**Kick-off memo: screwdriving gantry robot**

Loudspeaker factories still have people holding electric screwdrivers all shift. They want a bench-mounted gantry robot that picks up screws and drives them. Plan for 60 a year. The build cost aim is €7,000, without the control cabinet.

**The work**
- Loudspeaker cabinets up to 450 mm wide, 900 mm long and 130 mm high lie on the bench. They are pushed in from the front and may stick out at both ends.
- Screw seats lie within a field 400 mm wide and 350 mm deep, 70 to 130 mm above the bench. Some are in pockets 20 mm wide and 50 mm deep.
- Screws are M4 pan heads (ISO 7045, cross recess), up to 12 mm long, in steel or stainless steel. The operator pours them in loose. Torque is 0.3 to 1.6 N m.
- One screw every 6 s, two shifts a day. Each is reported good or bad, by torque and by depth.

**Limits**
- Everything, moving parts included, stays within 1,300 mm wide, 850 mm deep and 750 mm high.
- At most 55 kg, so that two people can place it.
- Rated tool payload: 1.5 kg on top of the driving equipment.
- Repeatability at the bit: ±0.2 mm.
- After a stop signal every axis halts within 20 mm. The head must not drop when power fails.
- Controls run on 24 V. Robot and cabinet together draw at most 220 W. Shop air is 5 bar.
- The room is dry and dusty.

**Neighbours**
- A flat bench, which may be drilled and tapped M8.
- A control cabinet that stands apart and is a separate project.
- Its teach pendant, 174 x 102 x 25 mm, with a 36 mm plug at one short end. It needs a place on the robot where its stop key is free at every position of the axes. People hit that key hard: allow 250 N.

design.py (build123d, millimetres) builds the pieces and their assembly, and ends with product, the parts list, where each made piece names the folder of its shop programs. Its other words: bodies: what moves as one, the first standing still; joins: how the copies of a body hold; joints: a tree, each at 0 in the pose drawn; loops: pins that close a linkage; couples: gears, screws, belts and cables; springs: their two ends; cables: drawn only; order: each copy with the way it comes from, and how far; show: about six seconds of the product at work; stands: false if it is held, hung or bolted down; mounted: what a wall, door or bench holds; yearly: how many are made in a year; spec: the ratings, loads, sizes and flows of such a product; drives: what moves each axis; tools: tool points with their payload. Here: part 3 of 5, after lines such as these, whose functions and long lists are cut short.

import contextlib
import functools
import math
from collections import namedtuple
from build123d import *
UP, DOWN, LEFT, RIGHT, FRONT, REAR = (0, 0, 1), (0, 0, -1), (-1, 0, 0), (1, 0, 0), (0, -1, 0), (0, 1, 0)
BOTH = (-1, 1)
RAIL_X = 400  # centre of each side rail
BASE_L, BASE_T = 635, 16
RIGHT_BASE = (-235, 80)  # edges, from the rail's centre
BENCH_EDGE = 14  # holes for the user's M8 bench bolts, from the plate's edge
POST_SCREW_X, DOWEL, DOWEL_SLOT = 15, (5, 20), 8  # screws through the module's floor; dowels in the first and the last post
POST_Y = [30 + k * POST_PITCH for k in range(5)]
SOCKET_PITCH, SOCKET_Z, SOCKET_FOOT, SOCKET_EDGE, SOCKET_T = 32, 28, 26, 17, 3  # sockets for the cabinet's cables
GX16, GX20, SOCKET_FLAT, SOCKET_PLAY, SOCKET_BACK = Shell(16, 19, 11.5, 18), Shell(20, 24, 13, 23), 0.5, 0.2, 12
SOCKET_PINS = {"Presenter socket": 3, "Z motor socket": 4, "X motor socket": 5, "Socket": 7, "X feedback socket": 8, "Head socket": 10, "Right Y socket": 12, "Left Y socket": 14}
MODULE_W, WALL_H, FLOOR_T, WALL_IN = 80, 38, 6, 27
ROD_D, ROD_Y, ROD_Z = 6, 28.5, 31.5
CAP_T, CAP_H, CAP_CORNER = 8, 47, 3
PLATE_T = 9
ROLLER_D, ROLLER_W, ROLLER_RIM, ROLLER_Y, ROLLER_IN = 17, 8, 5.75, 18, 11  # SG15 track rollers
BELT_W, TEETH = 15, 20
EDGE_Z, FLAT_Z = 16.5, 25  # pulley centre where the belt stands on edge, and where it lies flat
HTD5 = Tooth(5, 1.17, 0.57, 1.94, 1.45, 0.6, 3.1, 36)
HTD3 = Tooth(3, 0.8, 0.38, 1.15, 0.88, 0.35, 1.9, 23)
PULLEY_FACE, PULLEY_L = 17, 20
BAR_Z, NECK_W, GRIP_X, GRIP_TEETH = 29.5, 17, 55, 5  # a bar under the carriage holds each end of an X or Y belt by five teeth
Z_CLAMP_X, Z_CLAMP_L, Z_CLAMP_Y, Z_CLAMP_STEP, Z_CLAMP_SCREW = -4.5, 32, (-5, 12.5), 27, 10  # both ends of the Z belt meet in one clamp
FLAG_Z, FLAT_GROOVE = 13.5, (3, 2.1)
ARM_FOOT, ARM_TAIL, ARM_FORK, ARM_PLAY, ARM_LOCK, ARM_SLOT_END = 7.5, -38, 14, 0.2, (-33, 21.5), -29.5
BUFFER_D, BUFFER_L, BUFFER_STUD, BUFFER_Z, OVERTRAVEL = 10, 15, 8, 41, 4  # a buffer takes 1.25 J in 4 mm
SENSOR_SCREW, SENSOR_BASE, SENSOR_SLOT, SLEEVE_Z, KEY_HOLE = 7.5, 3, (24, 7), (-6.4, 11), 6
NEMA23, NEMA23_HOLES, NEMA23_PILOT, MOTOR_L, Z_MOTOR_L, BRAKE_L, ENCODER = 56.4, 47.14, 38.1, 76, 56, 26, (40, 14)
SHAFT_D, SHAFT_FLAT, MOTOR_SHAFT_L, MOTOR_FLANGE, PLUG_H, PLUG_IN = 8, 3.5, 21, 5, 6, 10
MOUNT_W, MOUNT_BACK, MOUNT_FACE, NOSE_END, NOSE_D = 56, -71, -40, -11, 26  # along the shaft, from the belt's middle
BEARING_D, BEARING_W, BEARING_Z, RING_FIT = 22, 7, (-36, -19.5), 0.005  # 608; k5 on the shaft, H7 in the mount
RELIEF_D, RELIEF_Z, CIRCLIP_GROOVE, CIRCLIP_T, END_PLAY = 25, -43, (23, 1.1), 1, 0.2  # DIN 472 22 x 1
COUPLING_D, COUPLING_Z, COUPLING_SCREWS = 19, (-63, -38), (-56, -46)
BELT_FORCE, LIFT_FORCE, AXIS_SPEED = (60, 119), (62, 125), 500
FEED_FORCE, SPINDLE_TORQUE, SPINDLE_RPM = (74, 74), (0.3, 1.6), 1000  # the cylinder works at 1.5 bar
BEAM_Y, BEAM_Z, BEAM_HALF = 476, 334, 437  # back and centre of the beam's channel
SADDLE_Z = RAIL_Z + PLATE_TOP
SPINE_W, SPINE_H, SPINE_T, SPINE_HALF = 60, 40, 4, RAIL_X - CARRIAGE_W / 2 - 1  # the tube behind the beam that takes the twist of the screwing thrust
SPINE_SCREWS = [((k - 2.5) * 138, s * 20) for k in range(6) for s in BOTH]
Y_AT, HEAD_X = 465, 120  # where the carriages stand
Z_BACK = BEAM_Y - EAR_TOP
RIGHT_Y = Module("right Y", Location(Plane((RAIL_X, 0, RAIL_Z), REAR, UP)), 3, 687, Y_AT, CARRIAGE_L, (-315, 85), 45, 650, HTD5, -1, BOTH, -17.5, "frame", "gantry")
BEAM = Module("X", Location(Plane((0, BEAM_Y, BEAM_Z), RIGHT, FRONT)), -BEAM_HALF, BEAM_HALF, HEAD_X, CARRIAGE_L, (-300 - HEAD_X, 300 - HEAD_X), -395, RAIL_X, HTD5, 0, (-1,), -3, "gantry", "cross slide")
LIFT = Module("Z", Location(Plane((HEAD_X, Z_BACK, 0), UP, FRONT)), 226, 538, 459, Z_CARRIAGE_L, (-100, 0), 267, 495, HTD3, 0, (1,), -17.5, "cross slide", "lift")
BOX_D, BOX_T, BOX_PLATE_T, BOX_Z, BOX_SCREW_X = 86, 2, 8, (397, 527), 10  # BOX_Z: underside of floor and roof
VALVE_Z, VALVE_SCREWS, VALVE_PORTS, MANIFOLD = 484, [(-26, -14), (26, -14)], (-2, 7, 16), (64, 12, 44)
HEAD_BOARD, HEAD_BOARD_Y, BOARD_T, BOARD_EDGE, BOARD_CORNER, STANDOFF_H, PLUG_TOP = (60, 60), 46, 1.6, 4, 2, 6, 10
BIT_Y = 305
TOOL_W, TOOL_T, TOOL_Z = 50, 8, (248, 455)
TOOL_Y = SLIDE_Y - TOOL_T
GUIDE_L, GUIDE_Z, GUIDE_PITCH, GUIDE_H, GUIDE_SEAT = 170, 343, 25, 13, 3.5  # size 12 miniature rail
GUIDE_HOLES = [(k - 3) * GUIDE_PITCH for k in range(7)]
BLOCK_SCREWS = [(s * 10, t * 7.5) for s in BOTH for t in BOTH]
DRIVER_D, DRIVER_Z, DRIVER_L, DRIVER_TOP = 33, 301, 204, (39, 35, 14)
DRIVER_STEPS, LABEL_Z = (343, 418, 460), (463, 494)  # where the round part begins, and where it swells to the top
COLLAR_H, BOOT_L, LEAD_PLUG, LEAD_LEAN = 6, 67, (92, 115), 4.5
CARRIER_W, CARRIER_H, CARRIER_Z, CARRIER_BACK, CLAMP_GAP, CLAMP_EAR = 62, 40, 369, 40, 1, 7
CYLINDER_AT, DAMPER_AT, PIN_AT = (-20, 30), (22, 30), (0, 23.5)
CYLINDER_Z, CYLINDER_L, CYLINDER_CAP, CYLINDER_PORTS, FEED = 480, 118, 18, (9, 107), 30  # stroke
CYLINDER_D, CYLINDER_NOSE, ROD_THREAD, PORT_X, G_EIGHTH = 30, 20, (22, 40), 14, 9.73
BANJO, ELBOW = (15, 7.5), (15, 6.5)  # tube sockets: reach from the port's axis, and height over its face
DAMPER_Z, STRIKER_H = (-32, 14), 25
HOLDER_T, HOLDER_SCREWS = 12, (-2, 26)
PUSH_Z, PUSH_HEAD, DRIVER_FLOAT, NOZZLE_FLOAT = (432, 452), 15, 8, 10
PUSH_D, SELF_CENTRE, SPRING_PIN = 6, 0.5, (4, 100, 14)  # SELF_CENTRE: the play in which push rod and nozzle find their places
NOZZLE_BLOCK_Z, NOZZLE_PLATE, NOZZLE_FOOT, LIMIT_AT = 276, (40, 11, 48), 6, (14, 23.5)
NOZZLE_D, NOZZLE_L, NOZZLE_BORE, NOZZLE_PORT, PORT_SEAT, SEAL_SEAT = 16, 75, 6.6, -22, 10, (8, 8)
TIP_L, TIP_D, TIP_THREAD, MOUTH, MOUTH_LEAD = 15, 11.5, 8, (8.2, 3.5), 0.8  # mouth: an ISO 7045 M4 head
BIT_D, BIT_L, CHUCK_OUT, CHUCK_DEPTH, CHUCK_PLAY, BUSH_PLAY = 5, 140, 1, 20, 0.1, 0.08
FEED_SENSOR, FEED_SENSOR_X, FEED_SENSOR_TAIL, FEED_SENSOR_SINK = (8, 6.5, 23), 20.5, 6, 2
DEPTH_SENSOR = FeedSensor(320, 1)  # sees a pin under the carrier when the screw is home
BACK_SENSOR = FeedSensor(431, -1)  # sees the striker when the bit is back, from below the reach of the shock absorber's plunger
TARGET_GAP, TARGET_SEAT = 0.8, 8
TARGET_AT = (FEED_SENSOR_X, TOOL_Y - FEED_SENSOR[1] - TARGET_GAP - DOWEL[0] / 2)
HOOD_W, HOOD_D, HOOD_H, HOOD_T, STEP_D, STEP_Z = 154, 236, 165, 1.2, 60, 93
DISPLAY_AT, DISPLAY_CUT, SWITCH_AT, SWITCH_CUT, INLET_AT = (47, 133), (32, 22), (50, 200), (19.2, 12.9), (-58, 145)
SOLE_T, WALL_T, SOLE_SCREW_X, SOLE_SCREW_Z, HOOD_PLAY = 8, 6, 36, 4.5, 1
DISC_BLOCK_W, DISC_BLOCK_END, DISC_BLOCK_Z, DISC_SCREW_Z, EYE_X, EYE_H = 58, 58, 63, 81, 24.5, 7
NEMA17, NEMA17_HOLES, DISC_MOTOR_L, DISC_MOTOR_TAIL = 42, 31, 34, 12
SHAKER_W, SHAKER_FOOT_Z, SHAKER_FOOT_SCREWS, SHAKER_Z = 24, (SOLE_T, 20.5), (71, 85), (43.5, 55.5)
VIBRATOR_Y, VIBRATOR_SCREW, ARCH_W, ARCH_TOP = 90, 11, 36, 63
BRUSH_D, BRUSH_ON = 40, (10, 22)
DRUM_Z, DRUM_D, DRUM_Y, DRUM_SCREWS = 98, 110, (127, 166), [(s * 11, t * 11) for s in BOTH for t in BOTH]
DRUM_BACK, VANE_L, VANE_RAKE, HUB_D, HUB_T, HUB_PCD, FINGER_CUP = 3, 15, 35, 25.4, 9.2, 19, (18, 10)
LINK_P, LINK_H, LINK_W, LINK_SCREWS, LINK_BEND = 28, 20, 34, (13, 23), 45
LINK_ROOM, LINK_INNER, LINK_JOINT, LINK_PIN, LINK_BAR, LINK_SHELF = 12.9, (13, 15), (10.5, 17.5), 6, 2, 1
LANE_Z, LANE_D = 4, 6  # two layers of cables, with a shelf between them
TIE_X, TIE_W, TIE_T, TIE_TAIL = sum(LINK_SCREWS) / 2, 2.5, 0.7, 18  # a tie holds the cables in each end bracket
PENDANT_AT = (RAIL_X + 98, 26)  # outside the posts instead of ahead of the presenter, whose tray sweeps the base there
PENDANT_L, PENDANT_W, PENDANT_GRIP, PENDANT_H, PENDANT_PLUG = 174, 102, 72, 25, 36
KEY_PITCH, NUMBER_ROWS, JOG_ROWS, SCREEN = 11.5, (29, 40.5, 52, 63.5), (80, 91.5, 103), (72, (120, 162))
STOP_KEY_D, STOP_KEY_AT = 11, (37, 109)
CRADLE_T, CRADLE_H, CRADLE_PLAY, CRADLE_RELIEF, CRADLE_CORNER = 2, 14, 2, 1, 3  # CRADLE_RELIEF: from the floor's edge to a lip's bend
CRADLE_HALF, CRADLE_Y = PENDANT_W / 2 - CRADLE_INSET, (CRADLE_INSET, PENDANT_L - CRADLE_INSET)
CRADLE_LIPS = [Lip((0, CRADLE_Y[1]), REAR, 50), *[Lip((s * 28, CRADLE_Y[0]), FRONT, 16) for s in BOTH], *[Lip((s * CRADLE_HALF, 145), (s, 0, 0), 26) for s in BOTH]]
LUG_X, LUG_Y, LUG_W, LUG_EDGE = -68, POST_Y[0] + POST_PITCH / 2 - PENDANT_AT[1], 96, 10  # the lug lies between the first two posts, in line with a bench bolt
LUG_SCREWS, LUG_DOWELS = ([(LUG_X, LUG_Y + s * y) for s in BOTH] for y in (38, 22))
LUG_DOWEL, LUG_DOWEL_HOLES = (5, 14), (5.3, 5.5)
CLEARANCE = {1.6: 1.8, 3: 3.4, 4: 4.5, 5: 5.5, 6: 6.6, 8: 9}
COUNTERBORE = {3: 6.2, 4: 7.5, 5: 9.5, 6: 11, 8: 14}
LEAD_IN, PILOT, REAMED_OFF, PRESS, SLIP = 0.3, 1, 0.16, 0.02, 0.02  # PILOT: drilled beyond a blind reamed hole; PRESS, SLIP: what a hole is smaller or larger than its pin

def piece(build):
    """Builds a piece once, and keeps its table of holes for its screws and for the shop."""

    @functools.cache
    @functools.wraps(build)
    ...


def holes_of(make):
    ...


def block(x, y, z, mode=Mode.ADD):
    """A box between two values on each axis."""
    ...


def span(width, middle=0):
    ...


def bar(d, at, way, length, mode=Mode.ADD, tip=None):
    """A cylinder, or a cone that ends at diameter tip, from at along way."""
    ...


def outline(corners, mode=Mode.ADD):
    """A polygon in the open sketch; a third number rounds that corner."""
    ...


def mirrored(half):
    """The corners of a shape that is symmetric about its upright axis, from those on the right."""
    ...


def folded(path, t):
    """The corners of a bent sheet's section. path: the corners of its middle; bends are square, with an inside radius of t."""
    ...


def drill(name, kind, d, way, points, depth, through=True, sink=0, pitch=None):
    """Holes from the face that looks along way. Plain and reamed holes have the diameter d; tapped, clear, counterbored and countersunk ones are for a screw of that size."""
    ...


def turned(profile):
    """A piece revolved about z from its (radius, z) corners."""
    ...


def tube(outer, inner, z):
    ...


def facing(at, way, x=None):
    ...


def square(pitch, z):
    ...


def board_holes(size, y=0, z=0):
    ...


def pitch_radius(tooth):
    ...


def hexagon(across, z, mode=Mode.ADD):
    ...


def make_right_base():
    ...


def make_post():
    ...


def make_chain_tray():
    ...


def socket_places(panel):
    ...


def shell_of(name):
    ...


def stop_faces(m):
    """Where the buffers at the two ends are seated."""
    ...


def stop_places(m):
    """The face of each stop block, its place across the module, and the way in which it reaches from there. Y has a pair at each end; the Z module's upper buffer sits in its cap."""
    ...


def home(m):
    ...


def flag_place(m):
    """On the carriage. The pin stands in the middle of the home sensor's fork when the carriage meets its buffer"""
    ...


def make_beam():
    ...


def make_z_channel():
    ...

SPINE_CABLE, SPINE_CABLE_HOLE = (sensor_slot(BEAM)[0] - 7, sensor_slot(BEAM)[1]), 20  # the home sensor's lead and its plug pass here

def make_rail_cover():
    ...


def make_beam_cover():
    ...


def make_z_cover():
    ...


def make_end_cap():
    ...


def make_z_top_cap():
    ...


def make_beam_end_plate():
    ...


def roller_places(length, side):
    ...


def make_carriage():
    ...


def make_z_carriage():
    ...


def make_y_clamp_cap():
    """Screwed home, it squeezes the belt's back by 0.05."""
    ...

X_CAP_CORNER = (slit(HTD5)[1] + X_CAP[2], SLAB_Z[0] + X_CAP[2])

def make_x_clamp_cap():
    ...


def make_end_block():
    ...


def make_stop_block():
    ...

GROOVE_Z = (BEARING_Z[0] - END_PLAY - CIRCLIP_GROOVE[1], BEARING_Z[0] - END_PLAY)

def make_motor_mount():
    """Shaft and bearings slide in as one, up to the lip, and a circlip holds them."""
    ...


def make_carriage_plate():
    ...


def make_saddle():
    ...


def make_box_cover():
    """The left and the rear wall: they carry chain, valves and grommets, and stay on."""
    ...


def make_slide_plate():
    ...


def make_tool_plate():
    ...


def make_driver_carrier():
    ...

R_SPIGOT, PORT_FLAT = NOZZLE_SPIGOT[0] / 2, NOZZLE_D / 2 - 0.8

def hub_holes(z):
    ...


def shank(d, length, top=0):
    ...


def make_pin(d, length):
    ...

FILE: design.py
# ======== Bought for the modules ========


def rod_length(m):
    first, last = stop_faces(m)
    return round(last - first - 1)


def guide_rod(m):
    return make_pin(ROD_D, rod_length(m))


def make_y_guide_rod():
    return guide_rod(RIGHT_Y)


def make_x_guide_rod():
    return guide_rod(BEAM)


def make_z_guide_rod():
    return guide_rod(LIFT)


def make_track_roller():
    with BuildPart() as roller:
        add(tube(ROLLER_D, 5, span(ROLLER_RIM)))
        add(tube(ROLLER_D / 2, 5, span(ROLLER_W)))
        Torus(ROD_Y - ROLLER_Y, ROD_D / 2 + 0.03, mode=Mode.SUBTRACT)
    return roller.part


def make_buffer():
    return turned([*shank(4, BUFFER_STUD), (BUFFER_D / 2, 0), (BUFFER_D / 2, BUFFER_L, 1), (0, BUFFER_L)])


def make_home_sensor():
    with BuildPart() as fork:
        block(span(22), span(13), (0, SENSOR_BASE))
        for s in BOTH:
            block(span(6), (s * 2.5, s * 6.5), (SENSOR_BASE, 13))
            bar(3.2, (s * SENSOR_SCREW, 0, 0), UP, SENSOR_BASE, Mode.SUBTRACT)
    return fork.part


def belt_length(m):
    return 2 * (m.drive - m.idler) + TEETH * m.tooth.pitch


def belt(m):
    """An open belt about the idler at the origin and the pulley on x."""
    tooth, r, centres = m.tooth, pitch_radius(m.tooth), m.drive - m.idler

    def point(s, inward):
        side, s = divmod(s, centres + math.pi * r)
        turn = max(s - centres, 0) / r
        x, y = min(s, centres) + (r - inward) * math.sin(turn), (r - inward) * math.cos(turn)
        return (centres - x, -y) if side % 2 else (x, y)

    flank = [(-tooth.root, tooth.land), (-tooth.tip, tooth.land + tooth.depth), (tooth.tip, tooth.land + tooth.depth), (tooth.root, tooth.land)]
    with BuildPart() as band:
        with BuildSketch():
            with Locations((centres / 2, 0)):
                SlotCenterToCenter(centres, 2 * (r + tooth.back))
            Polygon(*[point(k * tooth.pitch + s, inward) for k in range(2 * centres // tooth.pitch + TEETH) for s, inward in flank][::-1], align=None, mode=Mode.SUBTRACT)
        extrude(amount=BELT_W / 2, both=True)
    return band.part


def make_y_belt():
    return belt(RIGHT_Y)


def make_x_belt():
    return belt(BEAM)


def make_z_belt():
    return belt(LIFT)


def toothed_wheel(tooth):
    r = pitch_radius(tooth) - tooth.land - 0.03
    with BuildPart() as wheel:
        with BuildSketch():
            Circle(r)
            with PolarLocations(r, TEETH):
                SlotOverall(2.25 * tooth.depth, tooth.groove, mode=Mode.SUBTRACT)
        extrude(amount=PULLEY_FACE / 2, both=True)
        for s in BOTH:
            bar(tooth.flange, (0, 0, s * PULLEY_FACE / 2), (0, 0, s), (PULLEY_L - PULLEY_FACE) / 2)
    return wheel.part


def pulley(tooth):
    with BuildPart() as wheel:
        add(toothed_wheel(tooth))
        Cylinder(SHAFT_D / 2, PULLEY_L, mode=Mode.SUBTRACT)
        bar(4, (0, 0, 0), RIGHT, tooth.flange / 2, Mode.SUBTRACT)
    return wheel.part


def idler(tooth):
    with BuildPart() as wheel:
        add(toothed_wheel(tooth))
        Cylinder(5.03, PULLEY_L, mode=Mode.SUBTRACT)
        bar(12, (0, 0, SLEEVE_Z[0]), DOWN, PULLEY_L, Mode.SUBTRACT)
    return wheel.part


def make_pulley():
    return pulley(HTD5)


def make_z_pulley():
    return pulley(HTD3)


def make_idler():
    return idler(HTD5)


def make_z_idler():
    return idler(HTD3)


def make_idler_sleeve():
    return tube(10, 6.05, SLEEVE_Z)


def make_z_idler_sleeve():
    return make_idler_sleeve()

def make_coupling():
    with BuildPart() as coupling:
        add(tube(COUPLING_D, SHAFT_D, COUPLING_Z))
        add(tube(COUPLING_D, COUPLING_D - 1, span(5, sum(COUPLING_Z) / 2)), mode=Mode.SUBTRACT)
        for z in COUPLING_SCREWS:
            bar(4, (0, 0, z), RIGHT, COUPLING_D, Mode.SUBTRACT)
    return coupling.part


def nema23(length, brake=0, encoder=False):
    """The flange's face is z = 0; the plug looks along -y."""
    with BuildPart() as motor:
        block(span(NEMA23), span(NEMA23), (-length, 0))
        fillet(motor.edges().filter_by(Axis.Z), 4)
        for x, y, z in square(NEMA23_HOLES, -MOTOR_FLANGE):
            bar(9.6, (x, y, z), DOWN, length, Mode.SUBTRACT)
            block((x, 1.3 * x), (0.8 * y, 1.3 * y), (z, -length), Mode.SUBTRACT)
            bar(5.1, (x, y, z), UP, MOTOR_FLANGE, Mode.SUBTRACT)
        bar(NEMA23_PILOT, (0, 0, 0), UP, 1.6)
        block(span(16), (-NEMA23 / 2 - PLUG_H, 0), span(10, PLUG_IN - length))
        if brake:
            bar(NEMA23 - 1, (0, 0, -length), DOWN, brake)
        if encoder:
            bar(ENCODER[0], (0, 0, -length), DOWN, ENCODER[1])
        Cylinder(SHAFT_D / 2 + 0.03, 20, mode=Mode.SUBTRACT)
    return motor.part


def make_axis_motor():
    return nema23(MOTOR_L, encoder=True)


def make_z_motor():
    return nema23(Z_MOTOR_L, BRAKE_L)


def d_shaft(d, length, flat, inside=9.5):
    with BuildPart() as shaft:
        add(turned([(0, -inside), (d / 2, -inside), (d / 2, length - LEAD_IN), (d / 2 - LEAD_IN, length), (0, length)]))
        block((d / 2 - 0.5, d), span(d), (length - flat, length), Mode.SUBTRACT)
    return shaft.part


def make_axis_motor_shaft():
    return d_shaft(SHAFT_D, MOTOR_SHAFT_L, 15)


def make_z_motor_shaft():
    return make_axis_motor_shaft()


def link_plates(y, x):
    """Two side plates that are round about x[0] and square at x[1]."""
    for s in BOTH:
        bar(LINK_H, (x[0], s * y[0], 0), (0, s, 0), y[1] - y[0])
        block(x, (s * y[0], s * y[1]), span(LINK_H))


def link_pins(x):
    link_plates(LINK_INNER, (0, x))
    for s in BOTH:
        bar(LINK_PIN, (0, s * LINK_INNER[0], 0), (0, s, 0), LINK_W / 2 - LINK_INNER[0])


def link_eyes(x):
    link_plates((LINK_INNER[1] + 0.1, LINK_W / 2), x)
    bar(LINK_PIN + 0.1, (x[0], -LINK_W / 2, 0), REAR, LINK_W, Mode.SUBTRACT)


def link_floor(way, width):
    block((way * 9, way * LINK_P), span(2 * LINK_ROOM), (-LINK_H / 2, LINK_BAR - LINK_H / 2))
    block((way * LINK_JOINT[0], way * LINK_P), span(width), (-LINK_H / 2, LINK_BAR - LINK_H / 2))
    for x in LINK_SCREWS:
        bar(CLEARANCE[3], (way * x, 0, 0), DOWN, LINK_H, Mode.SUBTRACT)
    add(Pos(way * TIE_X, 0, 0) * cable_tie(0, 0.1), mode=Mode.SUBTRACT)


def cable_tie(top, play=0):
    """Round an end bracket's floor and the cables on it, whose top is at that height."""
    bottom = -LINK_H / 2
    with BuildPart() as tie:
        block(span(TIE_W + 2 * play), span(2 * LINK_ROOM + play), (bottom + 0.1 - play, top + TIE_T))
        block(span(2 * TIE_W), span(2 * (LINK_ROOM - TIE_T - play)), (bottom + 0.1 + TIE_T, top), Mode.SUBTRACT)
    return tie.part


def make_y_chain_tie():
    return cable_tie(LANE_Z + LANE_D / 2)


def make_x_chain_tie():
    top = LANE_D / 2 - LANE_Z
    with BuildPart() as tie:
        add(cable_tie(top))
        block(span(2 * TIE_W), span(2 * TIE_W), (top + TIE_T, top + 5))
        block(span(TIE_W), span(TIE_T), (top + 5, TIE_TAIL))
    return tie.part


def make_chain_link():
    with BuildPart() as link:
        link_pins(LINK_JOINT[1])
        link_eyes((LINK_P, LINK_JOINT[0]))
        for s in BOTH:
            block(LINK_JOINT, (s * LINK_ROOM, s * LINK_W / 2), span(LINK_H))
        # the closed outer side, the shelf, and the bar on the inside of the bend
        for length, z in ((LINK_P - 1, (-LINK_H / 2, LINK_BAR - LINK_H / 2)), (12, span(LINK_SHELF)), (12, (LINK_H / 2 - LINK_BAR, LINK_H / 2))):
            block(span(length, LINK_P / 2), span(2 * LINK_ROOM), z)
    return link.part


def make_chain_fixed_end():
    with BuildPart() as link:
        link_eyes((0, -LINK_P))
        link_floor(-1, LINK_W)
    return link.part


def make_chain_moving_end():
    with BuildPart() as link:
        link_pins(LINK_P)
        link_floor(1, 2 * LINK_INNER[1])
    return link.part


def bulkhead(shell, mouth):
    """Its thread has a pitch of 1; the panel's inner face is z = 0."""
    r, back = shell.thread / 2, shell.thread / 2 - 1.5
    with BuildPart() as body:
        add(turned([(0, -SOCKET_BACK), (back, -SOCKET_BACK), (back, -2.5), (shell.flange / 2, -2.5), (shell.flange / 2, 0), (r, 0), (r, shell.length), (mouth / 2, shell.length), (mouth / 2, 3), (0, 3)]))
        block((r - SOCKET_FLAT, r), span(shell.thread), (0, shell.length), Mode.SUBTRACT)
    return body.part


def make_socket(name):
    shell, pins = shell_of(name), SOCKET_PINS[name]
    inner = 0 if pins < 7 else 1 if pins < 10 else 3
    with BuildPart() as socket:
        add(bulkhead(shell, shell.thread - 4))
        for radius, count in ((shell.thread / 2 - 4, pins - inner), (1.8 * (inner > 1), inner)):
            for k in range(count):
                bar(1.2, Vector(radius, 0, 0).rotate(Axis.Z, 360 * k / count), UP, 9.5)
    return socket.part


def make_air_inlet():
    return bulkhead(GX16, 6)


# ======== Bought for the head ========


def guide_section(length, play):
    w, waist = 6 + play, 5 + play
    with BuildPart() as section:
        with BuildSketch(Plane.YZ):
            outline(mirrored([(w, -play), (w, 3.6), (waist, 4.6), (waist, 5.4), (w, 6.4), (w, 8 + play)]))
        extrude(amount=length / 2, both=True)
    return section.part


def make_guide_rail():
    with BuildPart() as rail:
        add(guide_section(GUIDE_L, 0))
        with Locations(*[(x, 0, 8) for x in GUIDE_HOLES]):
            CounterBoreHole(1.75, 3, 8 - GUIDE_SEAT)
    return rail.part


def make_guide_block():
    with BuildPart() as slider:
        block(span(21.7), span(27), (3, GUIDE_H))
        block(span(34.7), span(26), (3, GUIDE_H - 0.5))
        add(guide_section(35, 0.03), mode=Mode.SUBTRACT)
        for y, x in BLOCK_SCREWS:
            bar(3, (x, y, GUIDE_H), DOWN, 3.5, Mode.SUBTRACT)
    return slider.part


def cylinder_cap(z, port):
    """An end cap with its G1/8 port toward -x."""
    bar(CYLINDER_D, (0, 0, z), UP, CYLINDER_CAP)
    block((-CYLINDER_D, -PORT_X), span(CYLINDER_D), (z, z + CYLINDER_CAP), Mode.SUBTRACT)
    bar(G_EIGHTH, (-PORT_X, 0, port), RIGHT, 7, Mode.SUBTRACT)


def make_feed_cylinder():
    with BuildPart() as body:
        cylinder_cap(0, CYLINDER_PORTS[0])
        bar(22, (0, 0, 0), DOWN, CYLINDER_NOSE)
        bar(26.5, (0, 0, CYLINDER_CAP), UP, CYLINDER_L - 2 * CYLINDER_CAP)
        bar(10.06, (0, 0, -CYLINDER_NOSE), UP, CYLINDER_NOSE + FEED + 15, Mode.SUBTRACT)
    return body.part


def make_feed_cylinder_cap():
    with BuildPart() as cap:
        cylinder_cap(CYLINDER_L - CYLINDER_CAP, CYLINDER_PORTS[1])
        chamfer(cap.edges().group_by(Axis.Z)[-1], 0.8)
    return cap.part


def make_piston_rod():
    return turned([*shank(10, ROD_THREAD[1], FEED + 15), (0, FEED + 15)])


def make_speed_controller():
    """Screws in along -z; the tube leaves along x."""
    with BuildPart() as valve:
        add(turned([(0, -6), (G_EIGHTH / 2, -6), (G_EIGHTH / 2, 0), (6.5, 0), (6.5, 12.5, 1), (4, 12.5), (4, 14.5), (1.5, 14.5), (1.5, 16), (3.5, 16), (3.5, 19), (0, 19)]))
        hexagon(14, (0, 2.8))        # for the spanner
        bar(9, (0, 0, BANJO[1]), RIGHT, BANJO[0])
        bar(6, (0, 0, BANJO[1]), LEFT, 8.5)  # the button that vents the trapped air
        bar(4, (BANJO[0], 0, BANJO[1]), LEFT, 10, Mode.SUBTRACT)
    return valve.part


def make_vacuum_elbow():
    with BuildPart() as elbow:
        add(turned([*shank(5, 3.5), (4, 0), (4, 10.5, 1.5), (0, 10.5)]))
        hexagon(8, (0, 2.2))
        bar(7.8, (0, 0, ELBOW[1]), RIGHT, ELBOW[0])
        bar(4, (ELBOW[0], 0, ELBOW[1]), LEFT, 10, Mode.SUBTRACT)
        bar(2.5, (-1.5, 0, ELBOW[1]), RIGHT, ELBOW[0], Mode.SUBTRACT)
        bar(2.5, (0, 0, ELBOW[1]), DOWN, 12, Mode.SUBTRACT)
    return elbow.part


def make_shock_absorber():
    tip = CARRIER_Z + CARRIER_H + STRIKER_H - CYLINDER_Z
    return turned([(0, tip), (4, tip, 1), (4, tip + 8), (1.5, tip + 8), (1.5, DAMPER_Z[0]), (5, DAMPER_Z[0]), (5, DAMPER_Z[1]), (0, DAMPER_Z[1])])


def make_screwdriver():
    width, depth, corner = DRIVER_TOP
    with BuildPart() as body:
        bar(DRIVER_D, (0, 0, DRIVER_STEPS[0]), UP, DRIVER_STEPS[1] - DRIVER_STEPS[0])
        with BuildSketch(Plane.XY.offset(DRIVER_STEPS[1])):
            Circle(DRIVER_D / 2)
        with BuildSketch(Plane.XY.offset(DRIVER_STEPS[2])) as top:
            RectangleRounded(width, depth, corner)
        loft(ruled=True)
        extrude(top.sketch, amount=DRIVER_Z + DRIVER_L - DRIVER_STEPS[2])
        fillet(body.edges().group_by(Axis.Z)[-1], 3)
        with BuildSketch(Plane.XZ.offset(depth / 2)):  # recess for the rating plate
            with Locations((0, sum(LABEL_Z) / 2)):
                RectangleRounded(10, LABEL_Z[1] - LABEL_Z[0], 1.5)
        extrude(amount=-1.5, mode=Mode.SUBTRACT)
    return body.part


def make_screwdriver_nose():
    top = DRIVER_STEPS[0]
    return turned([(6.03, DRIVER_Z), (11.25, DRIVER_Z, 1.5), (11.25, top - 10), (15, top - 8), (15, top), (0, top), (0, top - 12), (6.03, top - 12)])


def make_screwdriver_collar():
    return turned([(0, 0), (7, 0), (7, COLLAR_H, 1), (0, COLLAR_H)])


def make_screwdriver_lead():
    """Bend guard, a short cord and the inline plug, leaning a little."""
    way = Vector(UP).rotate(Axis.Y, LEAD_LEAN)
    with BuildPart() as lead:
        bar(12, (0, 0, 0), UP, 3)
        bar(11.5, way * 2, way, BOOT_L, tip=8)
        bar(6, way * BOOT_L, way, LEAD_PLUG[0] - BOOT_L)
        bar(14, way * LEAD_PLUG[0], way, LEAD_PLUG[1] - LEAD_PLUG[0], tip=12)
    return lead.part


def bit_end(play):
    """The bit's top from z = 0 down, with the flat that drives it and the groove for the chuck's catch."""
    r = BIT_D / 2 + play
    with BuildPart() as end:
        add(turned([(0, -CHUCK_DEPTH), (r, -CHUCK_DEPTH), (r, -12), (r - 0.4, -11.5), (r - 0.4, -10), (r, -10), (r, -0.5), (r - 0.5, 0), (0, 0)]))
        block((r - 1, BIT_D), span(2 * BIT_D), (-6, 0), Mode.SUBTRACT)
    return end.part


def make_screwdriver_chuck():
    """Its origin is the top of the bit."""
    with BuildPart() as chuck:
        add(turned([(0, -CHUCK_DEPTH), (6, -CHUCK_DEPTH), (6, 10), (0, 10)]))
        add(bit_end(CHUCK_PLAY / 2), mode=Mode.SUBTRACT)
    return chuck.part


def make_bit():
    with BuildPart() as bit:
        add(bit_end(0))
        add(turned([(0, -BIT_L), (0.6, -BIT_L), (BIT_D / 2, 4 - BIT_L), (BIT_D / 2, -CHUCK_DEPTH), (0, -CHUCK_DEPTH)]))
        for s in BOTH:  # flutes of the cross
            for t in BOTH:
                block((s * 0.4, s * BIT_D), (t * 0.4, t * BIT_D), (-BIT_L, 5 - BIT_L), Mode.SUBTRACT)
    return bit.part


def make_feed_sensor():
    """Its back lies on y = 0, with its screw at the origin; it senses from its front, at the end away from the screw."""
    width, thick, length = FEED_SENSOR
    with BuildPart() as sensor:
        block(span(width), (-thick, 0), (-FEED_SENSOR_TAIL, length - FEED_SENSOR_TAIL))
        bar(3.2, (0, 0, 0), FRONT, thick, Mode.SUBTRACT)
        bar(COUNTERBORE[3], (0, -thick, 0), REAR, FEED_SENSOR_SINK, Mode.SUBTRACT)
    return sensor.part


def make_valve_unit():
    """Manifold with the feed valve and its regulator, the ejector's valve and the vacuum switch; y = 0 lies on the box."""
    with BuildPart() as unit:
        block(span(MANIFOLD[0]), (0, MANIFOLD[1]), span(MANIFOLD[2]))
        for s in BOTH:
            block((s, s * 19), (MANIFOLD[1], 38), (-MANIFOLD[2] / 2, 20))
            block((s * 2, s * 18), (MANIFOLD[1] + 2, 34), (20, 44))
        bar(16, (-10, 38, 0), REAR, 16)  # the regulator's knob
        for x, z in VALVE_SCREWS:
            bar(CLEARANCE[4], (x, 0, z), REAR, MANIFOLD[1], Mode.SUBTRACT)
        for z in VALVE_PORTS:
            bar(8, (MANIFOLD[0] / 2, MANIFOLD[1] / 2, z), RIGHT, 5)
    return unit.part


# ======== Bought for the presenter ========


def make_disc_motor():
    with BuildPart() as motor:
        block(span(NEMA17), span(NEMA17), (-DISC_MOTOR_L, 0))
        chamfer(motor.edges().filter_by(Axis.Z), 4)
        bar(22, (0, 0, 0), UP, 2)  # NEMA 17 pilot
        for at in square(NEMA17_HOLES, 0):
            bar(3, at, DOWN, 4.5, Mode.SUBTRACT)
        bar(5.06, (0, 0, 2), DOWN, DISC_MOTOR_L + 2, Mode.SUBTRACT)
    return motor.part


def make_disc_motor_shaft():
    end = DISC_MOTOR_L + DISC_MOTOR_TAIL
    with BuildPart() as shaft:
        add(d_shaft(5, 24, 15, inside=end))
        block((2, 5), span(5), (-end, 10 - end), Mode.SUBTRACT)
    return shaft.part


def make_drum_motor():
    with BuildPart() as motor:
        add(turned([(0, -54), (17, -54, 1), (17, -25), (18.5, -25), (18.5, 0), (6, 0), (6, WALL_T), (3.03, WALL_T), (3.03, -10), (0, -10)]))
        for x, y in DRUM_SCREWS:
            bar(3, (x, y, 0), DOWN, 5, Mode.SUBTRACT)
    return motor.part


def make_drum_motor_shaft():
    return d_shaft(6, 21, 14)


def make_brush_motor():
    with BuildPart() as motor:
        bar(12, (0, 0, -9), DOWN, 15)
        block(span(12), span(10), (-24, -9), Mode.INTERSECT)
        block(span(12), span(10), (-9, 0))
        bar(4, (0, 0, 0), UP, 0.7)
        for s in BOTH:
            bar(1.6, (s * 4.5, 0, 0), DOWN, 2.6, Mode.SUBTRACT)
        Cylinder(1.53, 10, mode=Mode.SUBTRACT)
    return motor.part


def make_brush_motor_shaft():
    return d_shaft(3, BRUSH_ON[1], 14, inside=4.5)


def make_brush():
    with BuildPart() as brush:
        with BuildSketch(Plane.XY.offset(BRUSH_ON[0])):
            Circle(6)
            with PolarLocations(BRUSH_D / 4 + 1.9, 6, start_angle=30):
                Rectangle(BRUSH_D / 2 - 4, 2.5)
            Circle(1.51, mode=Mode.SUBTRACT)
        extrude(amount=BRUSH_ON[1] - BRUSH_ON[0])
        bar(3, (0, 0, sum(BRUSH_ON) / 2), RIGHT, 6, Mode.SUBTRACT)
    return brush.part


def make_drum_hub():
    with BuildPart() as hub:
        add(tube(HUB_D, 6.02, (0, HUB_T)))
        for at in hub_holes(0):
            bar(3, at, UP, HUB_T, Mode.SUBTRACT)
        bar(3, (0, 0, HUB_T / 2), RIGHT, HUB_D, Mode.SUBTRACT)
    return hub.part


def make_vibrator():
    """Its rotor lies along x."""
    with BuildPart() as vibrator:
        block(span(SHAKER_W), span(2 * VIBRATOR_SCREW + 6), (0, 3))
        block(span(SHAKER_W), span(16), (0, 12))
        bar(16, (-15, 0, 12), RIGHT, 30)
        for s in BOTH:
            bar(CLEARANCE[3], (0, s * VIBRATOR_SCREW, 0), UP, 3, Mode.SUBTRACT)
    return vibrator.part


def make_light_barrier_head():
    with BuildPart() as head:
        block(span(8), span(14), (0, EYE_H))
        chamfer(head.edges().group_by(Axis.Z)[-1], 0.8)
        bar(3, (4, 0, 2), RIGHT, 1.5)
        bar(3.2, (0, 0, 0), UP, EYE_H, Mode.SUBTRACT)
    return head.part


def panel_catches(width, high):
    """Two wedges that snap in behind the hood's sheet."""
    with BuildSketch(Plane.XZ) as wedges:
        outline(mirrored([(width / 2 - 0.1, -HOOD_T - 3), (width / 2 + 0.6, -HOOD_T)]))
    extrude(wedges.sketch, amount=high / 2, both=True)


def make_counter():
    with BuildPart() as counter:
        block(span(DISPLAY_CUT[0] + 4), span(DISPLAY_CUT[1] + 4), (0, 2))
        block(span(DISPLAY_CUT[0] - 0.2), span(DISPLAY_CUT[1] - 0.2), (-16, 0))
        panel_catches(DISPLAY_CUT[0], 8)
        block(span(26), (-3, 10), (1, 2), Mode.SUBTRACT)
        for k in (-1, 0, 1):
            bar(4, (k * 10, -8, 2), UP, 1)
    return counter.part


def make_counter_display():
    with BuildPart() as window:
        block(span(26), (-3, 10), (1, 1.8))
    return window.part


def make_power_switch():
    with BuildPart() as switch:
        block(span(21), span(15), (0, 2))
        block(span(19), span(12.7), (-11, 0))
        panel_catches(SWITCH_CUT[0], 6)
        with BuildSketch(Plane.XZ):
            outline([(-8.3, 2), (8.3, 2), (8.3, 5), (0, 3.2), (-8.3, 3)])
        extrude(amount=5, both=True)
        for s in BOTH:
            block(span(0.8, s * 3.5), span(4.8), (-17, -11))
    return switch.part


# ======== Pendant ========

LIP_PATH = [(0, CRADLE_T / 2), (CRADLE_RELIEF + 1.5 * CRADLE_T, CRADLE_T / 2), (CRADLE_RELIEF + 1.5 * CRADLE_T, CRADLE_H)]


@piece
def make_pendant_cradle():
    """Lips on all four sides hold the pendant, keys up; its plug passes between the front two."""
    (front, rear), (near, far), end, r = CRADLE_Y, span(LUG_W, LUG_Y), LUG_X - LUG_EDGE, CRADLE_CORNER
    bolt = RAIL_X + RIGHT_BASE[1] - BENCH_EDGE - PENDANT_AT[0]
    with BuildPart() as cradle:
        with BuildSketch():
            outline([(CRADLE_HALF, front, r), (CRADLE_HALF, rear, r), (-CRADLE_HALF, rear, r), (-CRADLE_HALF, far, r), (end, far, r), (end, near, r), (-CRADLE_HALF, near, r), (-CRADLE_HALF, front, r)])
        extrude(amount=CRADLE_T)
        for lip in CRADLE_LIPS:
            with BuildSketch(Plane(lip.at, lip.way, Vector(lip.way).cross(Vector(UP)))):
                outline(folded(LIP_PATH, CRADLE_T))
            extrude(amount=lip.width / 2, both=True)
        fillet([edge for edge in cradle.edges().group_by(Axis.Z)[-1] if math.isclose(edge.length, CRADLE_T)], r)
        drill("base", "clear", 4, UP, [(*at, CRADLE_T) for at in LUG_SCREWS], CRADLE_T)
        for at, d in zip(LUG_DOWELS, LUG_DOWEL_HOLES):
            drill("dowels", "plain", d, UP, [(*at, CRADLE_T)], CRADLE_T)
        drill("bench", "plain", COUNTERBORE[8] + 2, UP, [(bolt, LUG_Y, CRADLE_T)], CRADLE_T)  # the bench bolt goes in through this
    return cradle.part


def pendant_keys(rows):
    with BuildPart() as keys:
        block(span(PENDANT_GRIP - 14), (rows[0] - KEY_PITCH / 2, rows[-1] + KEY_PITCH / 2), (PENDANT_H - 2, PENDANT_H - 1.2))
        with BuildSketch(Plane.XY.offset(PENDANT_H - 1.2)):
            with Locations(*[(k * KEY_PITCH, y) for k in range(-2, 3) for y in rows]):
                RectangleRounded(8.5, 8, 1.5)
        extrude(amount=2.2)
    return keys.part


def make_pendant_number_keys():
    return pendant_keys(NUMBER_ROWS)


def make_pendant_jog_keys():
    return pendant_keys(JOG_ROWS)


def make_pendant_stop_key():
    with BuildPart() as key:
        bar(STOP_KEY_D, (*STOP_KEY_AT, PENDANT_H - 2), UP, 3.5)
    return key.part


def make_pendant_screen():
    with BuildPart() as screen:
        block(span(SCREEN[0]), SCREEN[1], (PENDANT_H - 2, PENDANT_H - 0.5))
    return screen.part


def make_pendant():
    with BuildPart() as case:
        with BuildSketch():
            outline(mirrored([(PENDANT_GRIP / 2, 0, 12), (PENDANT_GRIP / 2 + 2, 78, 60), (PENDANT_W / 2, 116, 40), (PENDANT_W / 2, PENDANT_L, 14)]))
        extrude(amount=PENDANT_H)
        fillet(case.edges().group_by(Axis.Z)[-1], 4)
        fillet(case.edges().group_by(Axis.Z)[0], 3)
        block(span(SCREEN[0]), SCREEN[1], (PENDANT_H - 2, PENDANT_H), Mode.SUBTRACT)
        for rows in (NUMBER_ROWS, JOG_ROWS):
            add(pendant_keys(rows), mode=Mode.SUBTRACT)
        add(make_pendant_stop_key(), mode=Mode.SUBTRACT)
    return case.part


def make_pendant_plug():
    with BuildPart() as plug:
        with BuildSketch(Plane.XY.offset(PENDANT_H / 2)):
            outline(mirrored([(5, -PENDANT_PLUG), (6, -22), (17, -16, 3), (17, 0)]))
        extrude(amount=7, both=True)
    return plug.part


# ======== Putting it together ========

Copy = namedtuple("Copy", "name place")
FITTED, SCREWS = {}, {}  # the copies of each piece; the entries of the screws and pins in use
BODIES = {"frame": []}
ORDER, JOINS, JOINTS, LOOPS, COUPLES, DRIVES, SPRINGS, CABLES, SHOW = ([] for _ in range(9))
HERE, STEPS = [(Location(), "frame")], [ORDER]
STANDARDS = {"Cap screw": "ISO4762", "Button screw": "ISO7380", "Countersunk screw": "ISO10642", "Set screw": "ISO4026", "Pin": "ISO2338"}
# Thread lock: on all set screws; on the axles of rollers and idlers, the stops and the shaker; and on screws too short to keep their preload
LOCKED = {"Button screw": [(5, 16), (6, 16), (6, 25), (3, 5), (4, 8)], "Cap screw": [(4, 10), (4, 20), (3, 8), (3, 30), (5, 12)], "Countersunk screw": [(3, 10)]}


@contextlib.contextmanager
def within(place=Location(), body=None):
    """What is fitted inside is placed in this frame and moves with this body."""
    HERE.append((HERE[-1][0] * place, body or HERE[-1][1]))
    yield
    HERE.pop()


def numbers(vector):
    return [round(v, 4) + 0.0 for v in vector]


def world(point):
    return numbers((HERE[-1][0] * Pos(Vector(point))).position)


def heading(way):
    return numbers(Vector(world(way)) - Vector(world((0, 0, 0))))


def lay(name, place=Location(), body=None):
    copies = FITTED.setdefault(name, [])
    copies.append(Copy(f"{name}-{len(copies) + 1}", HERE[-1][0] * place))
    BODIES.setdefault(body or HERE[-1][1], []).append(copies[-1].name)
    return copies[-1].name


def step(names, way=None, travel=0, **more):
    STEPS[-1].append({"put": names, **({"from": heading(way), "travel": travel} if way else {}), **more})


def put(name, way=None, travel=0, places=(Location(),), body=None, **more):
    names = [lay(name, place, body) for place in places]
    step(names, way, travel, **more)
    return names


@contextlib.contextmanager
def aside(group, way=None, travel=0, **more):
    """What is fitted inside is built on the bench first, and then brought in as one."""
    STEPS.append([])
    yield
    steps = STEPS.pop()
    STEPS[-1].append({"group": group, "steps": steps})
    step(["@" + group], way, travel, **more)


def join(how, host, names):
    JOINS.extend([name, host, how] for name in names)


def standard(style, d, length):
    size = f"{'' if style == 'Pin' else 'M'}{d}x{length}"
    name = f"{style} {size}" + " with thread lock" * (style == "Set screw" or (d, length) in LOCKED.get(style, ()))
    SCREWS[name] = {"bought": f"{STANDARDS[style]} {size}", "finish": "stainless steel"}
    return name


def holes(make, name):
    return [bore for bore in holes_of(make) if bore.name == name]


def fasten(style, length, make, name, over=0, far=False):
    """A screw in each of the named holes. over: what lies between the hole's face and the head; far: the head is at the hole's other end."""
    bores = [b._replace(at=b.at - b.way * b.depth, way=-b.way) if far else b for b in holes(make, name)]
    for way in dict.fromkeys(tuple(b.way) for b in bores):
        places = [facing(b.at + b.way * (over - b.sink), way) for b in bores if tuple(b.way) == way]
        put(standard(style, bores[0].d, length), way, length + bores[0].sink + 10, places)


def set_screws(d, length, tips, way, travel=35):
    put(standard("Set screw", d, length), way, travel, [facing(Vector(tip) + Vector(way) * length, way) for tip in tips])


def joint(name, kind, moves, at, axis, on=None, **more):
    JOINTS.append({"name": name, "type": kind, "on": on or HERE[-1][1], "moves": moves, "at": world(at), "axis": heading(axis), **more})


def drive(name, by, rated, peak, speed, **more):
    DRIVES.append({"joint": name, "by": by, "rated": rated, "peak": peak, "speed": speed, **more})


def fit_motor(name, body, place, travel, turn=0):
    """A motor with its shaft on a hinge of its own. Gives the two copies."""
    with within(place):
        pair = [lay(name, Rot(0, 0, turn)), lay(name + " shaft", body=body)]
        step(pair, DOWN, travel)
        joint(body, "hinge", body, (0, 0, 0), UP)
    return pair


def fit_board(name, size, way):
    """On four standoffs, from the middle of the face that carries them; its pins are lifted over them."""
    put("Standoff", UP, 20, [Pos(at) for at in board_holes(size)])
    put(name, places=[Pos(0, 0, STANDOFF_H)], path=[[3 * v for v in heading(UP)], [70 * v for v in heading(way)]])
    put(standard("Button screw", 3, 6), UP, 15, [Pos(at) for at in board_holes(size, z=STANDOFF_H + BOARD_T)])


# ---- Stands ----


def fit_socket(name, place, panel):
    """From behind a panel of that thickness, whose outer face is the place's z = 0."""
    with within(place):
        put(name, DOWN, 20, [Pos(0, 0, -panel)])
        put("Socket nut" if shell_of(name) is GX16 else "Large socket nut", UP, 20)


def fit_stand(side, base, make_base, bracket, make_bracket, panel):
    """Dowels carry the line of the base through the end posts to the module. The left base is bolted down last, once the gantry has run from end to end."""
    with within(Pos(side * RAIL_X, 0, 0)):
        (plate,) = put(base, UP, 20)
        pin, posts = standard("Pin", *DOWEL), [Pos(0, y, BASE_T) for y in POST_Y]
        join("press", plate, put(pin, UP, 30, [Pos(b.at - (0, 0, b.depth)) for b in holes(make_base, "dowels")]))
        for post, copy in zip(posts, put("Post", UP, 30, posts)):
            with within(post):
                fasten("Cap screw", 25, make_post, "foot", far=True)
                if post is posts[0] or post is posts[-1]:
                    join("press", copy, put(pin, UP, 30, [Pos(b.at - (0, 0, b.depth)) for b in holes(make_post, "head dowel")]))
        with within(Pos(panel.x, BASE_L, BASE_T)):
            put(bracket, UP, 20)
            fasten("Button screw", 12, make_bracket, "base")
            for name, at in zip(panel.sockets, socket_places(panel)):
                fit_socket(name, facing(at, REAR, RIGHT), SOCKET_T)


def fit_cradle():
    """Before the right module, which stands over its screws."""
    with within(Pos(RAIL_X, 0, 0)):
        join("press", "Right base-1", put(standard("Pin", *LUG_DOWEL), UP, 20, [Pos(b.at - (0, 0, b.depth)) for b in holes(make_right_base, "cradle dowels")]))
    with within(Pos(*PENDANT_AT, BASE_T)):
        put("Pendant cradle", UP, 20)
        fasten("Button screw", 8, make_pendant_cradle, "base")


# ---- Linear modules ----


def axle(m, x):
    """The frame of the pulley or idler at x: its origin is the belt's middle, and the motor lies along -z."""
    return facing((x, 0, FLAT_Z), (0, -m.side, 0), (m.side, 0, 0)) if m.side else Pos(x, 0, EDGE_Z)


def fit_channel(m, name, make_channel, rod):
    """A channel with its rods and its home sensor."""
    (body,) = put(name)
    first = stop_faces(m)[0] + 0.5
    join("crimp", body, put(rod, LEFT, first + rod_length(m) - m.start + 10, [facing((first, s * ROD_Y, ROD_Z), RIGHT) for s in BOTH]))
    put("Home sensor", UP, 50, [Pos(home(m), m.lane, FLOOR_T)])
    fasten("Button screw", 8, make_channel, "sensor", over=SENSOR_BASE, far=True)


def fit_rollers(m, name, make_body):
    """A carriage on the bench. Its eccentrics are set in the channel, with a socket from above and a key through the floor."""
    (body,) = put(name)
    put("Eccentric nut", UP, 20, [Pos(b.at) for b in holes(make_body, "eccentrics")])
    rollers = [Vector(x, y, ROD_Z) for side in BOTH for x, y in roller_places(m.length, side)]
    put("Roller washer", DOWN, 10, [Pos(at + (0, 0, ROLLER_W / 2)) for at in rollers])
    put("Track roller", DOWN, 15, [Pos(at) for at in rollers])
    put(standard("Button screw", 5, 16), DOWN, 25, [facing(at - (0, 0, ROLLER_W / 2), DOWN) for at in rollers])
    return body


def fit_carriage(m, clamp_name):
    """An X or Y carriage with the clamp for its belt's ends. Gives the clamp."""
    with within(Pos(m.at, 0, 0), m.moving), aside(f"{m.name} carriage", LEFT, m.at - m.start + m.length):
        fit_rollers(m, "Carriage", make_carriage)
        (clamp,) = put(clamp_name, DOWN, 30)
        join("press", clamp, put(standard("Pin", 3, 24), DOWN, 30, [Pos(*flag_place(m), FLAG_Z)]))
        fasten("Countersunk screw", 14, make_carriage, "clamp")
    return clamp


def fit_stops(m):
    for k, (face, y, way) in enumerate(stop_places(m)):
        with within(Pos(face, y, 0) * Rot(0, 0, 180 if way > 0 else 0)):
            with aside(f"{m.name} stop {k + 1}", UP, 50):
                put("Stop block")
                put("Buffer", RIGHT, 15, [facing((0, 0, BUFFER_Z), RIGHT)])
            fasten("Cap screw", 20, make_stop_block, "floor")


def fit_tensioner(m):
    """One screw draws the arm back, and two lock it to the floor. Gives the idler."""
    wheel, pivot = "Z idler" if m is LIFT else "Idler", facing((m.idler, 0, FLAT_Z), REAR, RIGHT) if m.side else axle(m, m.idler)
    with aside(f"{m.name} tensioner", UP, 50):
        put("Y idler arm" if m.side else "Idler arm", places=[Pos(m.idler, 0, 0)])
        with within(pivot):
            pair = [lay(wheel + " sleeve"), lay(wheel, body=f"{m.name} idler")]
            step(pair, FRONT if m.side else DOWN, 40)
            put(standard("Button screw", 6, 25), DOWN, 35, [facing((0, 0, SLEEVE_Z[0]), DOWN)])
        with within(Pos(m.start, 0, 0)):
            put("End block", LEFT, 20)
            fasten("Cap screw", 14, make_end_block, "tension")
    with within(Pos(m.start, 0, 0)):
        fasten("Cap screw", 30, make_end_block, "floor")
    locks = [Vector(m.idler + ARM_LOCK[0], s * ARM_LOCK[1], FLOOR_T + ARM_FOOT) for s in BOTH]
    put("Washer", UP, 40, [Pos(at) for at in locks])
    put(standard("Cap screw", 5, 14), UP, 45, [Pos(at + (0, 0, 1)) for at in locks])
    with within(axle(m, m.idler)):
        joint(f"{m.name} idler", "hinge", f"{m.name} idler", (0, 0, 0), UP)
    return pair[1]


def fit_spindle(m):
    """Shaft, bearings and coupling in a motor mount; in the pulley's frame."""
    rotor = f"{m.name} motor"
    (mount,) = put("Motor mount")
    with aside(f"{m.name} shaft", DOWN, 90):
        (shaft,) = put("Drive shaft", body=rotor)
        for z, way in zip(BEARING_Z, (DOWN, UP)):
            inner, outer = lay("Bearing inner ring", Pos(0, 0, z), rotor), lay("Bearing outer ring", Pos(0, 0, z))
            step([inner, outer], way, 40)
            join("press", shaft, [inner])
    join("snap", mount, put("Bore circlip", DOWN, 45, [Pos(0, 0, GROOVE_Z[1] - CIRCLIP_T)]))
    with within(body=rotor):
        put("Coupling", DOWN, 40)
        set_screws(4, 5, [(SHAFT_FLAT, 0, COUPLING_SCREWS[1])], RIGHT)


def fit_pulley(m):
    with within(body=f"{m.name} motor"):
        (wheel,) = put("Z pulley" if m is LIFT else "Pulley", UP, 45)
        set_screws(4, 4 if m is LIFT else 8, [(SHAFT_FLAT, 0, 0)], RIGHT)
    return wheel

def fit_drive(m):
    """Mount, pulley and motor of an X or Y module; in the pulley's frame. Gives the pulley and the motor."""
    with aside(f"{m.name} drive", REAR if m.side else DOWN, 70):
        fit_spindle(m)
        wheel = fit_pulley(m) if m.side else None
    fasten("Cap screw", 30, make_motor_mount, "module")
    motor = fit_motor("Axis motor", f"{m.name} motor", Pos(0, 0, MOUNT_BACK), 40, 0 if m.side else 90)
    fasten("Cap screw", 14, make_motor_mount, "motor", over=MOTOR_FLANGE)
    with within(body=f"{m.name} motor"):
        set_screws(4, 5, [(SHAFT_FLAT, 0, COUPLING_SCREWS[0])], RIGHT)
    return wheel or fit_pulley(m), motor


def fit_belt(m, axis, idler_wheel, wheel, clamp=None):
    """The open belt is threaded round both wheels, its ends go into the clamps, and it is tensioned."""
    (band,) = put(f"{axis} belt", places=[facing((m.idler, 0, FLAT_Z), FRONT, RIGHT) if m.side else axle(m, m.idler)], in_place="threaded")
    with within(Pos(m.at, 0, 0), m.moving):
        if m is LIFT:
            (clamp,) = put("Z belt clamp", UP, 45, [Pos(Z_CLAMP_X, 0, 0)])
        for s in BOTH if m.side else ():
            with within(Pos(s * GRIP_X, 0, 0)):
                put("Y clamp cap", UP, 20)
                fasten("Countersunk screw", 16, make_y_clamp_cap, "bar")
        for s in BOTH if m is BEAM else ():
            with within(facing((s * GRIP_X, *X_CAP_CORNER), DOWN, RIGHT)):
                put("X clamp cap", DOWN, 40)
                fasten("Countersunk screw", 14, make_x_clamp_cap, "clamp")
    ratio = -(m.side or 1) * 360 / (TEETH * m.tooth.pitch)
    COUPLES.append({"follows": f"{m.name} motor", "drive": axis, "ratio": ratio, "between": [wheel, clamp], "belt": band})
    COUPLES.append({"follows": f"{m.name} idler", "drive": f"{m.name} motor", "between": [idler_wheel, wheel], "belt": band})


def fit_covers(m, caps, cover_name, make_cover):
    for (name, make), place, way in zip(caps, (Pos(m.start, 0, 0) * Rot(0, 0, 180), Pos(m.end, 0, 0)), (LEFT, RIGHT)):
        if m is BEAM:
            with within(Pos(m.end if way is RIGHT else m.start - CAP_T, 0, 0)):
                put(name, way, 20)
                fasten("Button screw", 16, make, "channel", far=way is LEFT)
        else:
            with within(place):
                if make is make_z_top_cap:
                    with aside("Z top cap with buffer", RIGHT, 30):
                        put(name)
                        put("Buffer", LEFT, 15, [facing(b.at, b.way) for b in holes(make, "buffer")])
                else:
                    put(name, RIGHT, 20)
                fasten("Countersunk screw", 16, make, "channel")
    put(cover_name, UP, 30)
    fasten("Button screw", 8, make_cover, "caps")


def fit_side_module(m, name, make_channel):
    with within(m.frame):
        with aside(f"{m.name} channel", UP, 30):
            fit_channel(m, name, make_channel, "Y guide rod")
            if m is RIGHT_Y:
                with within(m.frame.inverse() * Pos(m.frame.position)):
                    put("Chain tray", DOWN, 20)
                    fasten("Cap screw", 12, make_chain_tray, "rail")
        fasten("Button screw", 16, make_channel, "posts")
        clamp = fit_carriage(m, "Y belt clamp")
        idler_wheel = fit_tensioner(m)
        with within(axle(m, m.drive)):
            wheel, motor = fit_drive(m)
        fit_stops(m)
        fit_belt(m, "Y", idler_wheel, wheel, clamp)
        fit_covers(m, [("End cap", make_end_cap)] * 2, "Rail cover", make_rail_cover)
        with within(Pos(m.at, 0, 0), m.moving):
            (plate,) = put("Carriage plate", UP, 20)
            fasten("Cap screw", 12, make_carriage_plate, "ears")
            join("press", plate, put(standard("Pin", 5, 20), UP, 30, [Pos(b.at - (0, 0, PLATE_T)) for b in holes(make_carriage_plate, "dowel")]))
    with within(Pos(m.frame.position.X, BEAM_Y, SADDLE_Z), m.moving):
        put("Saddle", UP, 30)
        fasten("Cap screw", 20, make_saddle, "foot", far=True)
    drive("Y", motor, *BELT_FORCE, AXIS_SPEED)


def fit_beam():
    m = BEAM
    with within(m.frame, m.fixed), aside("beam", UP, 80):
        fit_channel(m, "Beam", make_beam, "X guide rod")
        put("Beam spine", DOWN, 20)
        put("Spine grommet", DOWN, 15, [facing((*SPINE_CABLE, -SPINE_H), DOWN)])
        put(standard("Cap screw", 4, 10), DOWN, SPINE_H + 15, [facing((x, y, -SPINE_T), DOWN) for x, y in SPINE_SCREWS])
        clamp = fit_carriage(m, "X belt clamp")
        idler_wheel = fit_tensioner(m)
        fit_stops(m)
    for s in BOTH:
        with within(Pos(s * RAIL_X, BEAM_Y, SADDLE_Z), m.fixed):
            fasten("Cap screw", 30, make_saddle, "beam")
    with within(m.frame, m.fixed):
        with within(axle(m, m.drive)):
            wheel, motor = fit_drive(m)
        fit_belt(m, "X", idler_wheel, wheel, clamp)
        fit_covers(m, [("Beam end plate", make_beam_end_plate)] * 2, "Beam cover", make_beam_cover)
    drive("X", motor, *BELT_FORCE, AXIS_SPEED)


def fit_z_module():
    m, box = LIFT, Pos(HEAD_X, Z_BACK, 0)
    with within(body=m.fixed):
        with aside("Z module", FRONT, 130):
            with within(m.frame):
                fit_channel(m, "Z channel", make_z_channel, "Z guide rod")
            with within(box * Pos(0, 0, BOX_Z[0])), aside("box floor", REAR, 20):
                put("Box plate")
                with within(Pos(0, HEAD_BOARD_Y, BOX_PLATE_T)):
                    fit_board("Head board", HEAD_BOARD, UP)
            with within(m.frame):
                fasten("Countersunk screw", 14, make_z_channel, "box floor")
                motor = fit_motor("Z motor", "Z motor", Pos(m.drive, 0, 0), 110, -90)
                fasten("Cap screw", 10, make_z_channel, "motor", over=MOTOR_FLANGE)
                with within(axle(m, m.drive)):
                    wheel = fit_pulley(m)
                idler_wheel = fit_tensioner(m)
                fit_stops(m)
            put("Box plate", REAR, 20, [box * Pos(0, 0, BOX_Z[1])])
            with within(m.frame):
                fasten("Countersunk screw", 14, make_z_channel, "box roof")
        with within(m.frame):
            fasten("Countersunk screw", 14, make_z_channel, "ears")
            fit_belt(m, "Z", idler_wheel, wheel)
            with within(Pos(m.at, 0, 0), m.moving):
                with aside("Z carriage with rollers", RIGHT, m.end - m.at + m.length):
                    body = fit_rollers(m, "Z carriage", make_z_carriage)
                    join("press", body, put(standard("Pin", 3, 30), DOWN, 40, [Pos(*flag_place(m), FLAG_Z)]))
                fasten("Countersunk screw", 14, make_z_carriage, "clamp")
        with within(box):
            with aside("box cover", REAR, 100):
                (cover_copy,) = put("Box cover")
                for way in (RIGHT, FRONT):
                    join("press", cover_copy, put("Clinch nut", way, 10, [facing(b.at, way) for b in holes(make_box_cover, "nuts") if b.way == Vector(way)]))
                for b in holes(make_box_cover, "inlet") + holes(make_box_cover, "outlet"):
                    put("Box grommet", b.way, 15, [facing(b.at, b.way)])
            fasten("Button screw", 8, make_box_cover, "plates")
            with within(Pos(0, BOX_D, VALVE_Z)):
                put("Valve unit", REAR, 20)
                put(standard("Cap screw", 4, 16), REAR, 50, [facing((x, MANIFOLD[1], z), REAR) for x, z in VALVE_SCREWS])
        with within(m.frame):
            fit_covers(m, [("End cap", make_end_cap), ("Z top cap", make_z_top_cap)], "Z cover", make_z_cover)
    drive("Z", motor, *LIFT_FORCE, AXIS_SPEED, brake=True)


# ---- Head ----

HEAD = Pos(HEAD_X, BIT_Y, 0)
BIT_TOP = DRIVER_Z - CHUCK_OUT + CHUCK_DEPTH
NOZZLE_TIP_Z = TOOL_Z[0] - NOZZLE_L - TIP_L
PORTS = [facing((CYLINDER_AT[0] - PORT_X, CYLINDER_AT[1], CYLINDER_Z + z), LEFT, UP) for z in CYLINDER_PORTS]
VACUUM_PORT = facing((0, PORT_FLAT, TOOL_Z[0] + NOZZLE_PORT), REAR, LEFT)


def fit_feed_sensor(sensor):
    with within(Pos(FEED_SENSOR_X, TOOL_Y, sensor.z) * Rot(0, 0 if sensor.way > 0 else 180, 0)):
        put("Feed sensor", FRONT, 20)
        put(standard("Button screw", 3, 12), FRONT, 25, [facing((0, FEED_SENSOR_SINK - FEED_SENSOR[1], 0), FRONT)])


def fit_feed():
    with aside("slide", FRONT, 30):
        put("Slide plate")
        put("Cylinder holder", FRONT, 20)
        fasten("Cap screw", 12, make_slide_plate, "holder")
    fasten("Cap screw", 12, make_slide_plate, "ears")
    put("Tool plate", FRONT, 50)
    fasten("Cap screw", 12, make_tool_plate, "slide")
    put("Guide rail", FRONT, 20, [facing((0, TOOL_Y, GUIDE_Z), FRONT, UP)])
    fasten("Cap screw", 10, make_tool_plate, "rail", over=GUIDE_SEAT)
    fit_feed_sensor(BACK_SENSOR)
    for z, body in ((CARRIER_Z + CARRIER_H / 2, "driver"), (NOZZLE_BLOCK_Z, "nozzle")):
        put("Guide block", DOWN, z - TOOL_Z[0] + 20, [facing((0, TOOL_Y, z), FRONT, UP)], body)
    with within(Pos(*CYLINDER_AT, CYLINDER_Z)):
        put("Cylinder nut", LEFT, 40, [Pos(0, 0, -HOLDER_T - 7)])
        cylinder = [lay("Feed cylinder"), lay("Piston rod", body="piston"), lay("Feed cylinder cap")]
        step(cylinder, UP, 70)
        joint("feed", "slide", "piston", (0, 0, 0), DOWN, range=[0, FEED])
        drive("feed", cylinder[:2], *FEED_FORCE, 200)
    put("Speed controller", LEFT, 20, PORTS)
    with within(Pos(*DAMPER_AT, CYLINDER_Z)):
        put("Shock absorber", UP, 70)
        put("Damper nut", UP, 30)
    with within(Pos(*CYLINDER_AT, 0), "piston"):
        put("Rod nut", DOWN, 25, [Pos(0, 0, PUSH_Z[1])])
        put("Push rod", DOWN, 25)
        (spring,) = put("Driver spring", DOWN, 90, [Pos(0, 0, CARRIER_Z + CARRIER_H)], "driver")
        SPRINGS.append({"copy": spring, "from": ["driver", world((0, 0, CARRIER_Z + CARRIER_H))], "to": ["piston", world((0, 0, PUSH_Z[0]))]})
    with within(Pos(0, 0, CARRIER_Z), "driver"):
        with aside("driver carrier", DOWN, 190):
            (carrier,) = put("Driver carrier")
            put("Striker", UP, 20, [Pos(*DAMPER_AT, CARRIER_H)])
            join("press", carrier, put("Spring pin", DOWN, 25, [Pos(*PIN_AT, SPRING_PIN[2] - SPRING_PIN[1])]))
            join("press", carrier, put(standard("Pin", *DOWEL), DOWN, 25, [Pos(*TARGET_AT, TARGET_SEAT - DOWEL[1])]))
        fasten("Cap screw", 10, make_driver_carrier, "block")
        put("Washer", DOWN, 20, [Pos(*CYLINDER_AT, -1)], "piston")
        put("Lock nut", DOWN, 20, [facing((*CYLINDER_AT, -1), DOWN)], "piston")
        # The carrier runs on the rail; its float is counted from the piston, which takes it along
        joint("driver float", "slide", "driver", (*CYLINDER_AT, 0), UP, "piston", range=[0, DRIVER_FLOAT], after={"feed": FEED})
    fit_feed_sensor(DEPTH_SENSOR)
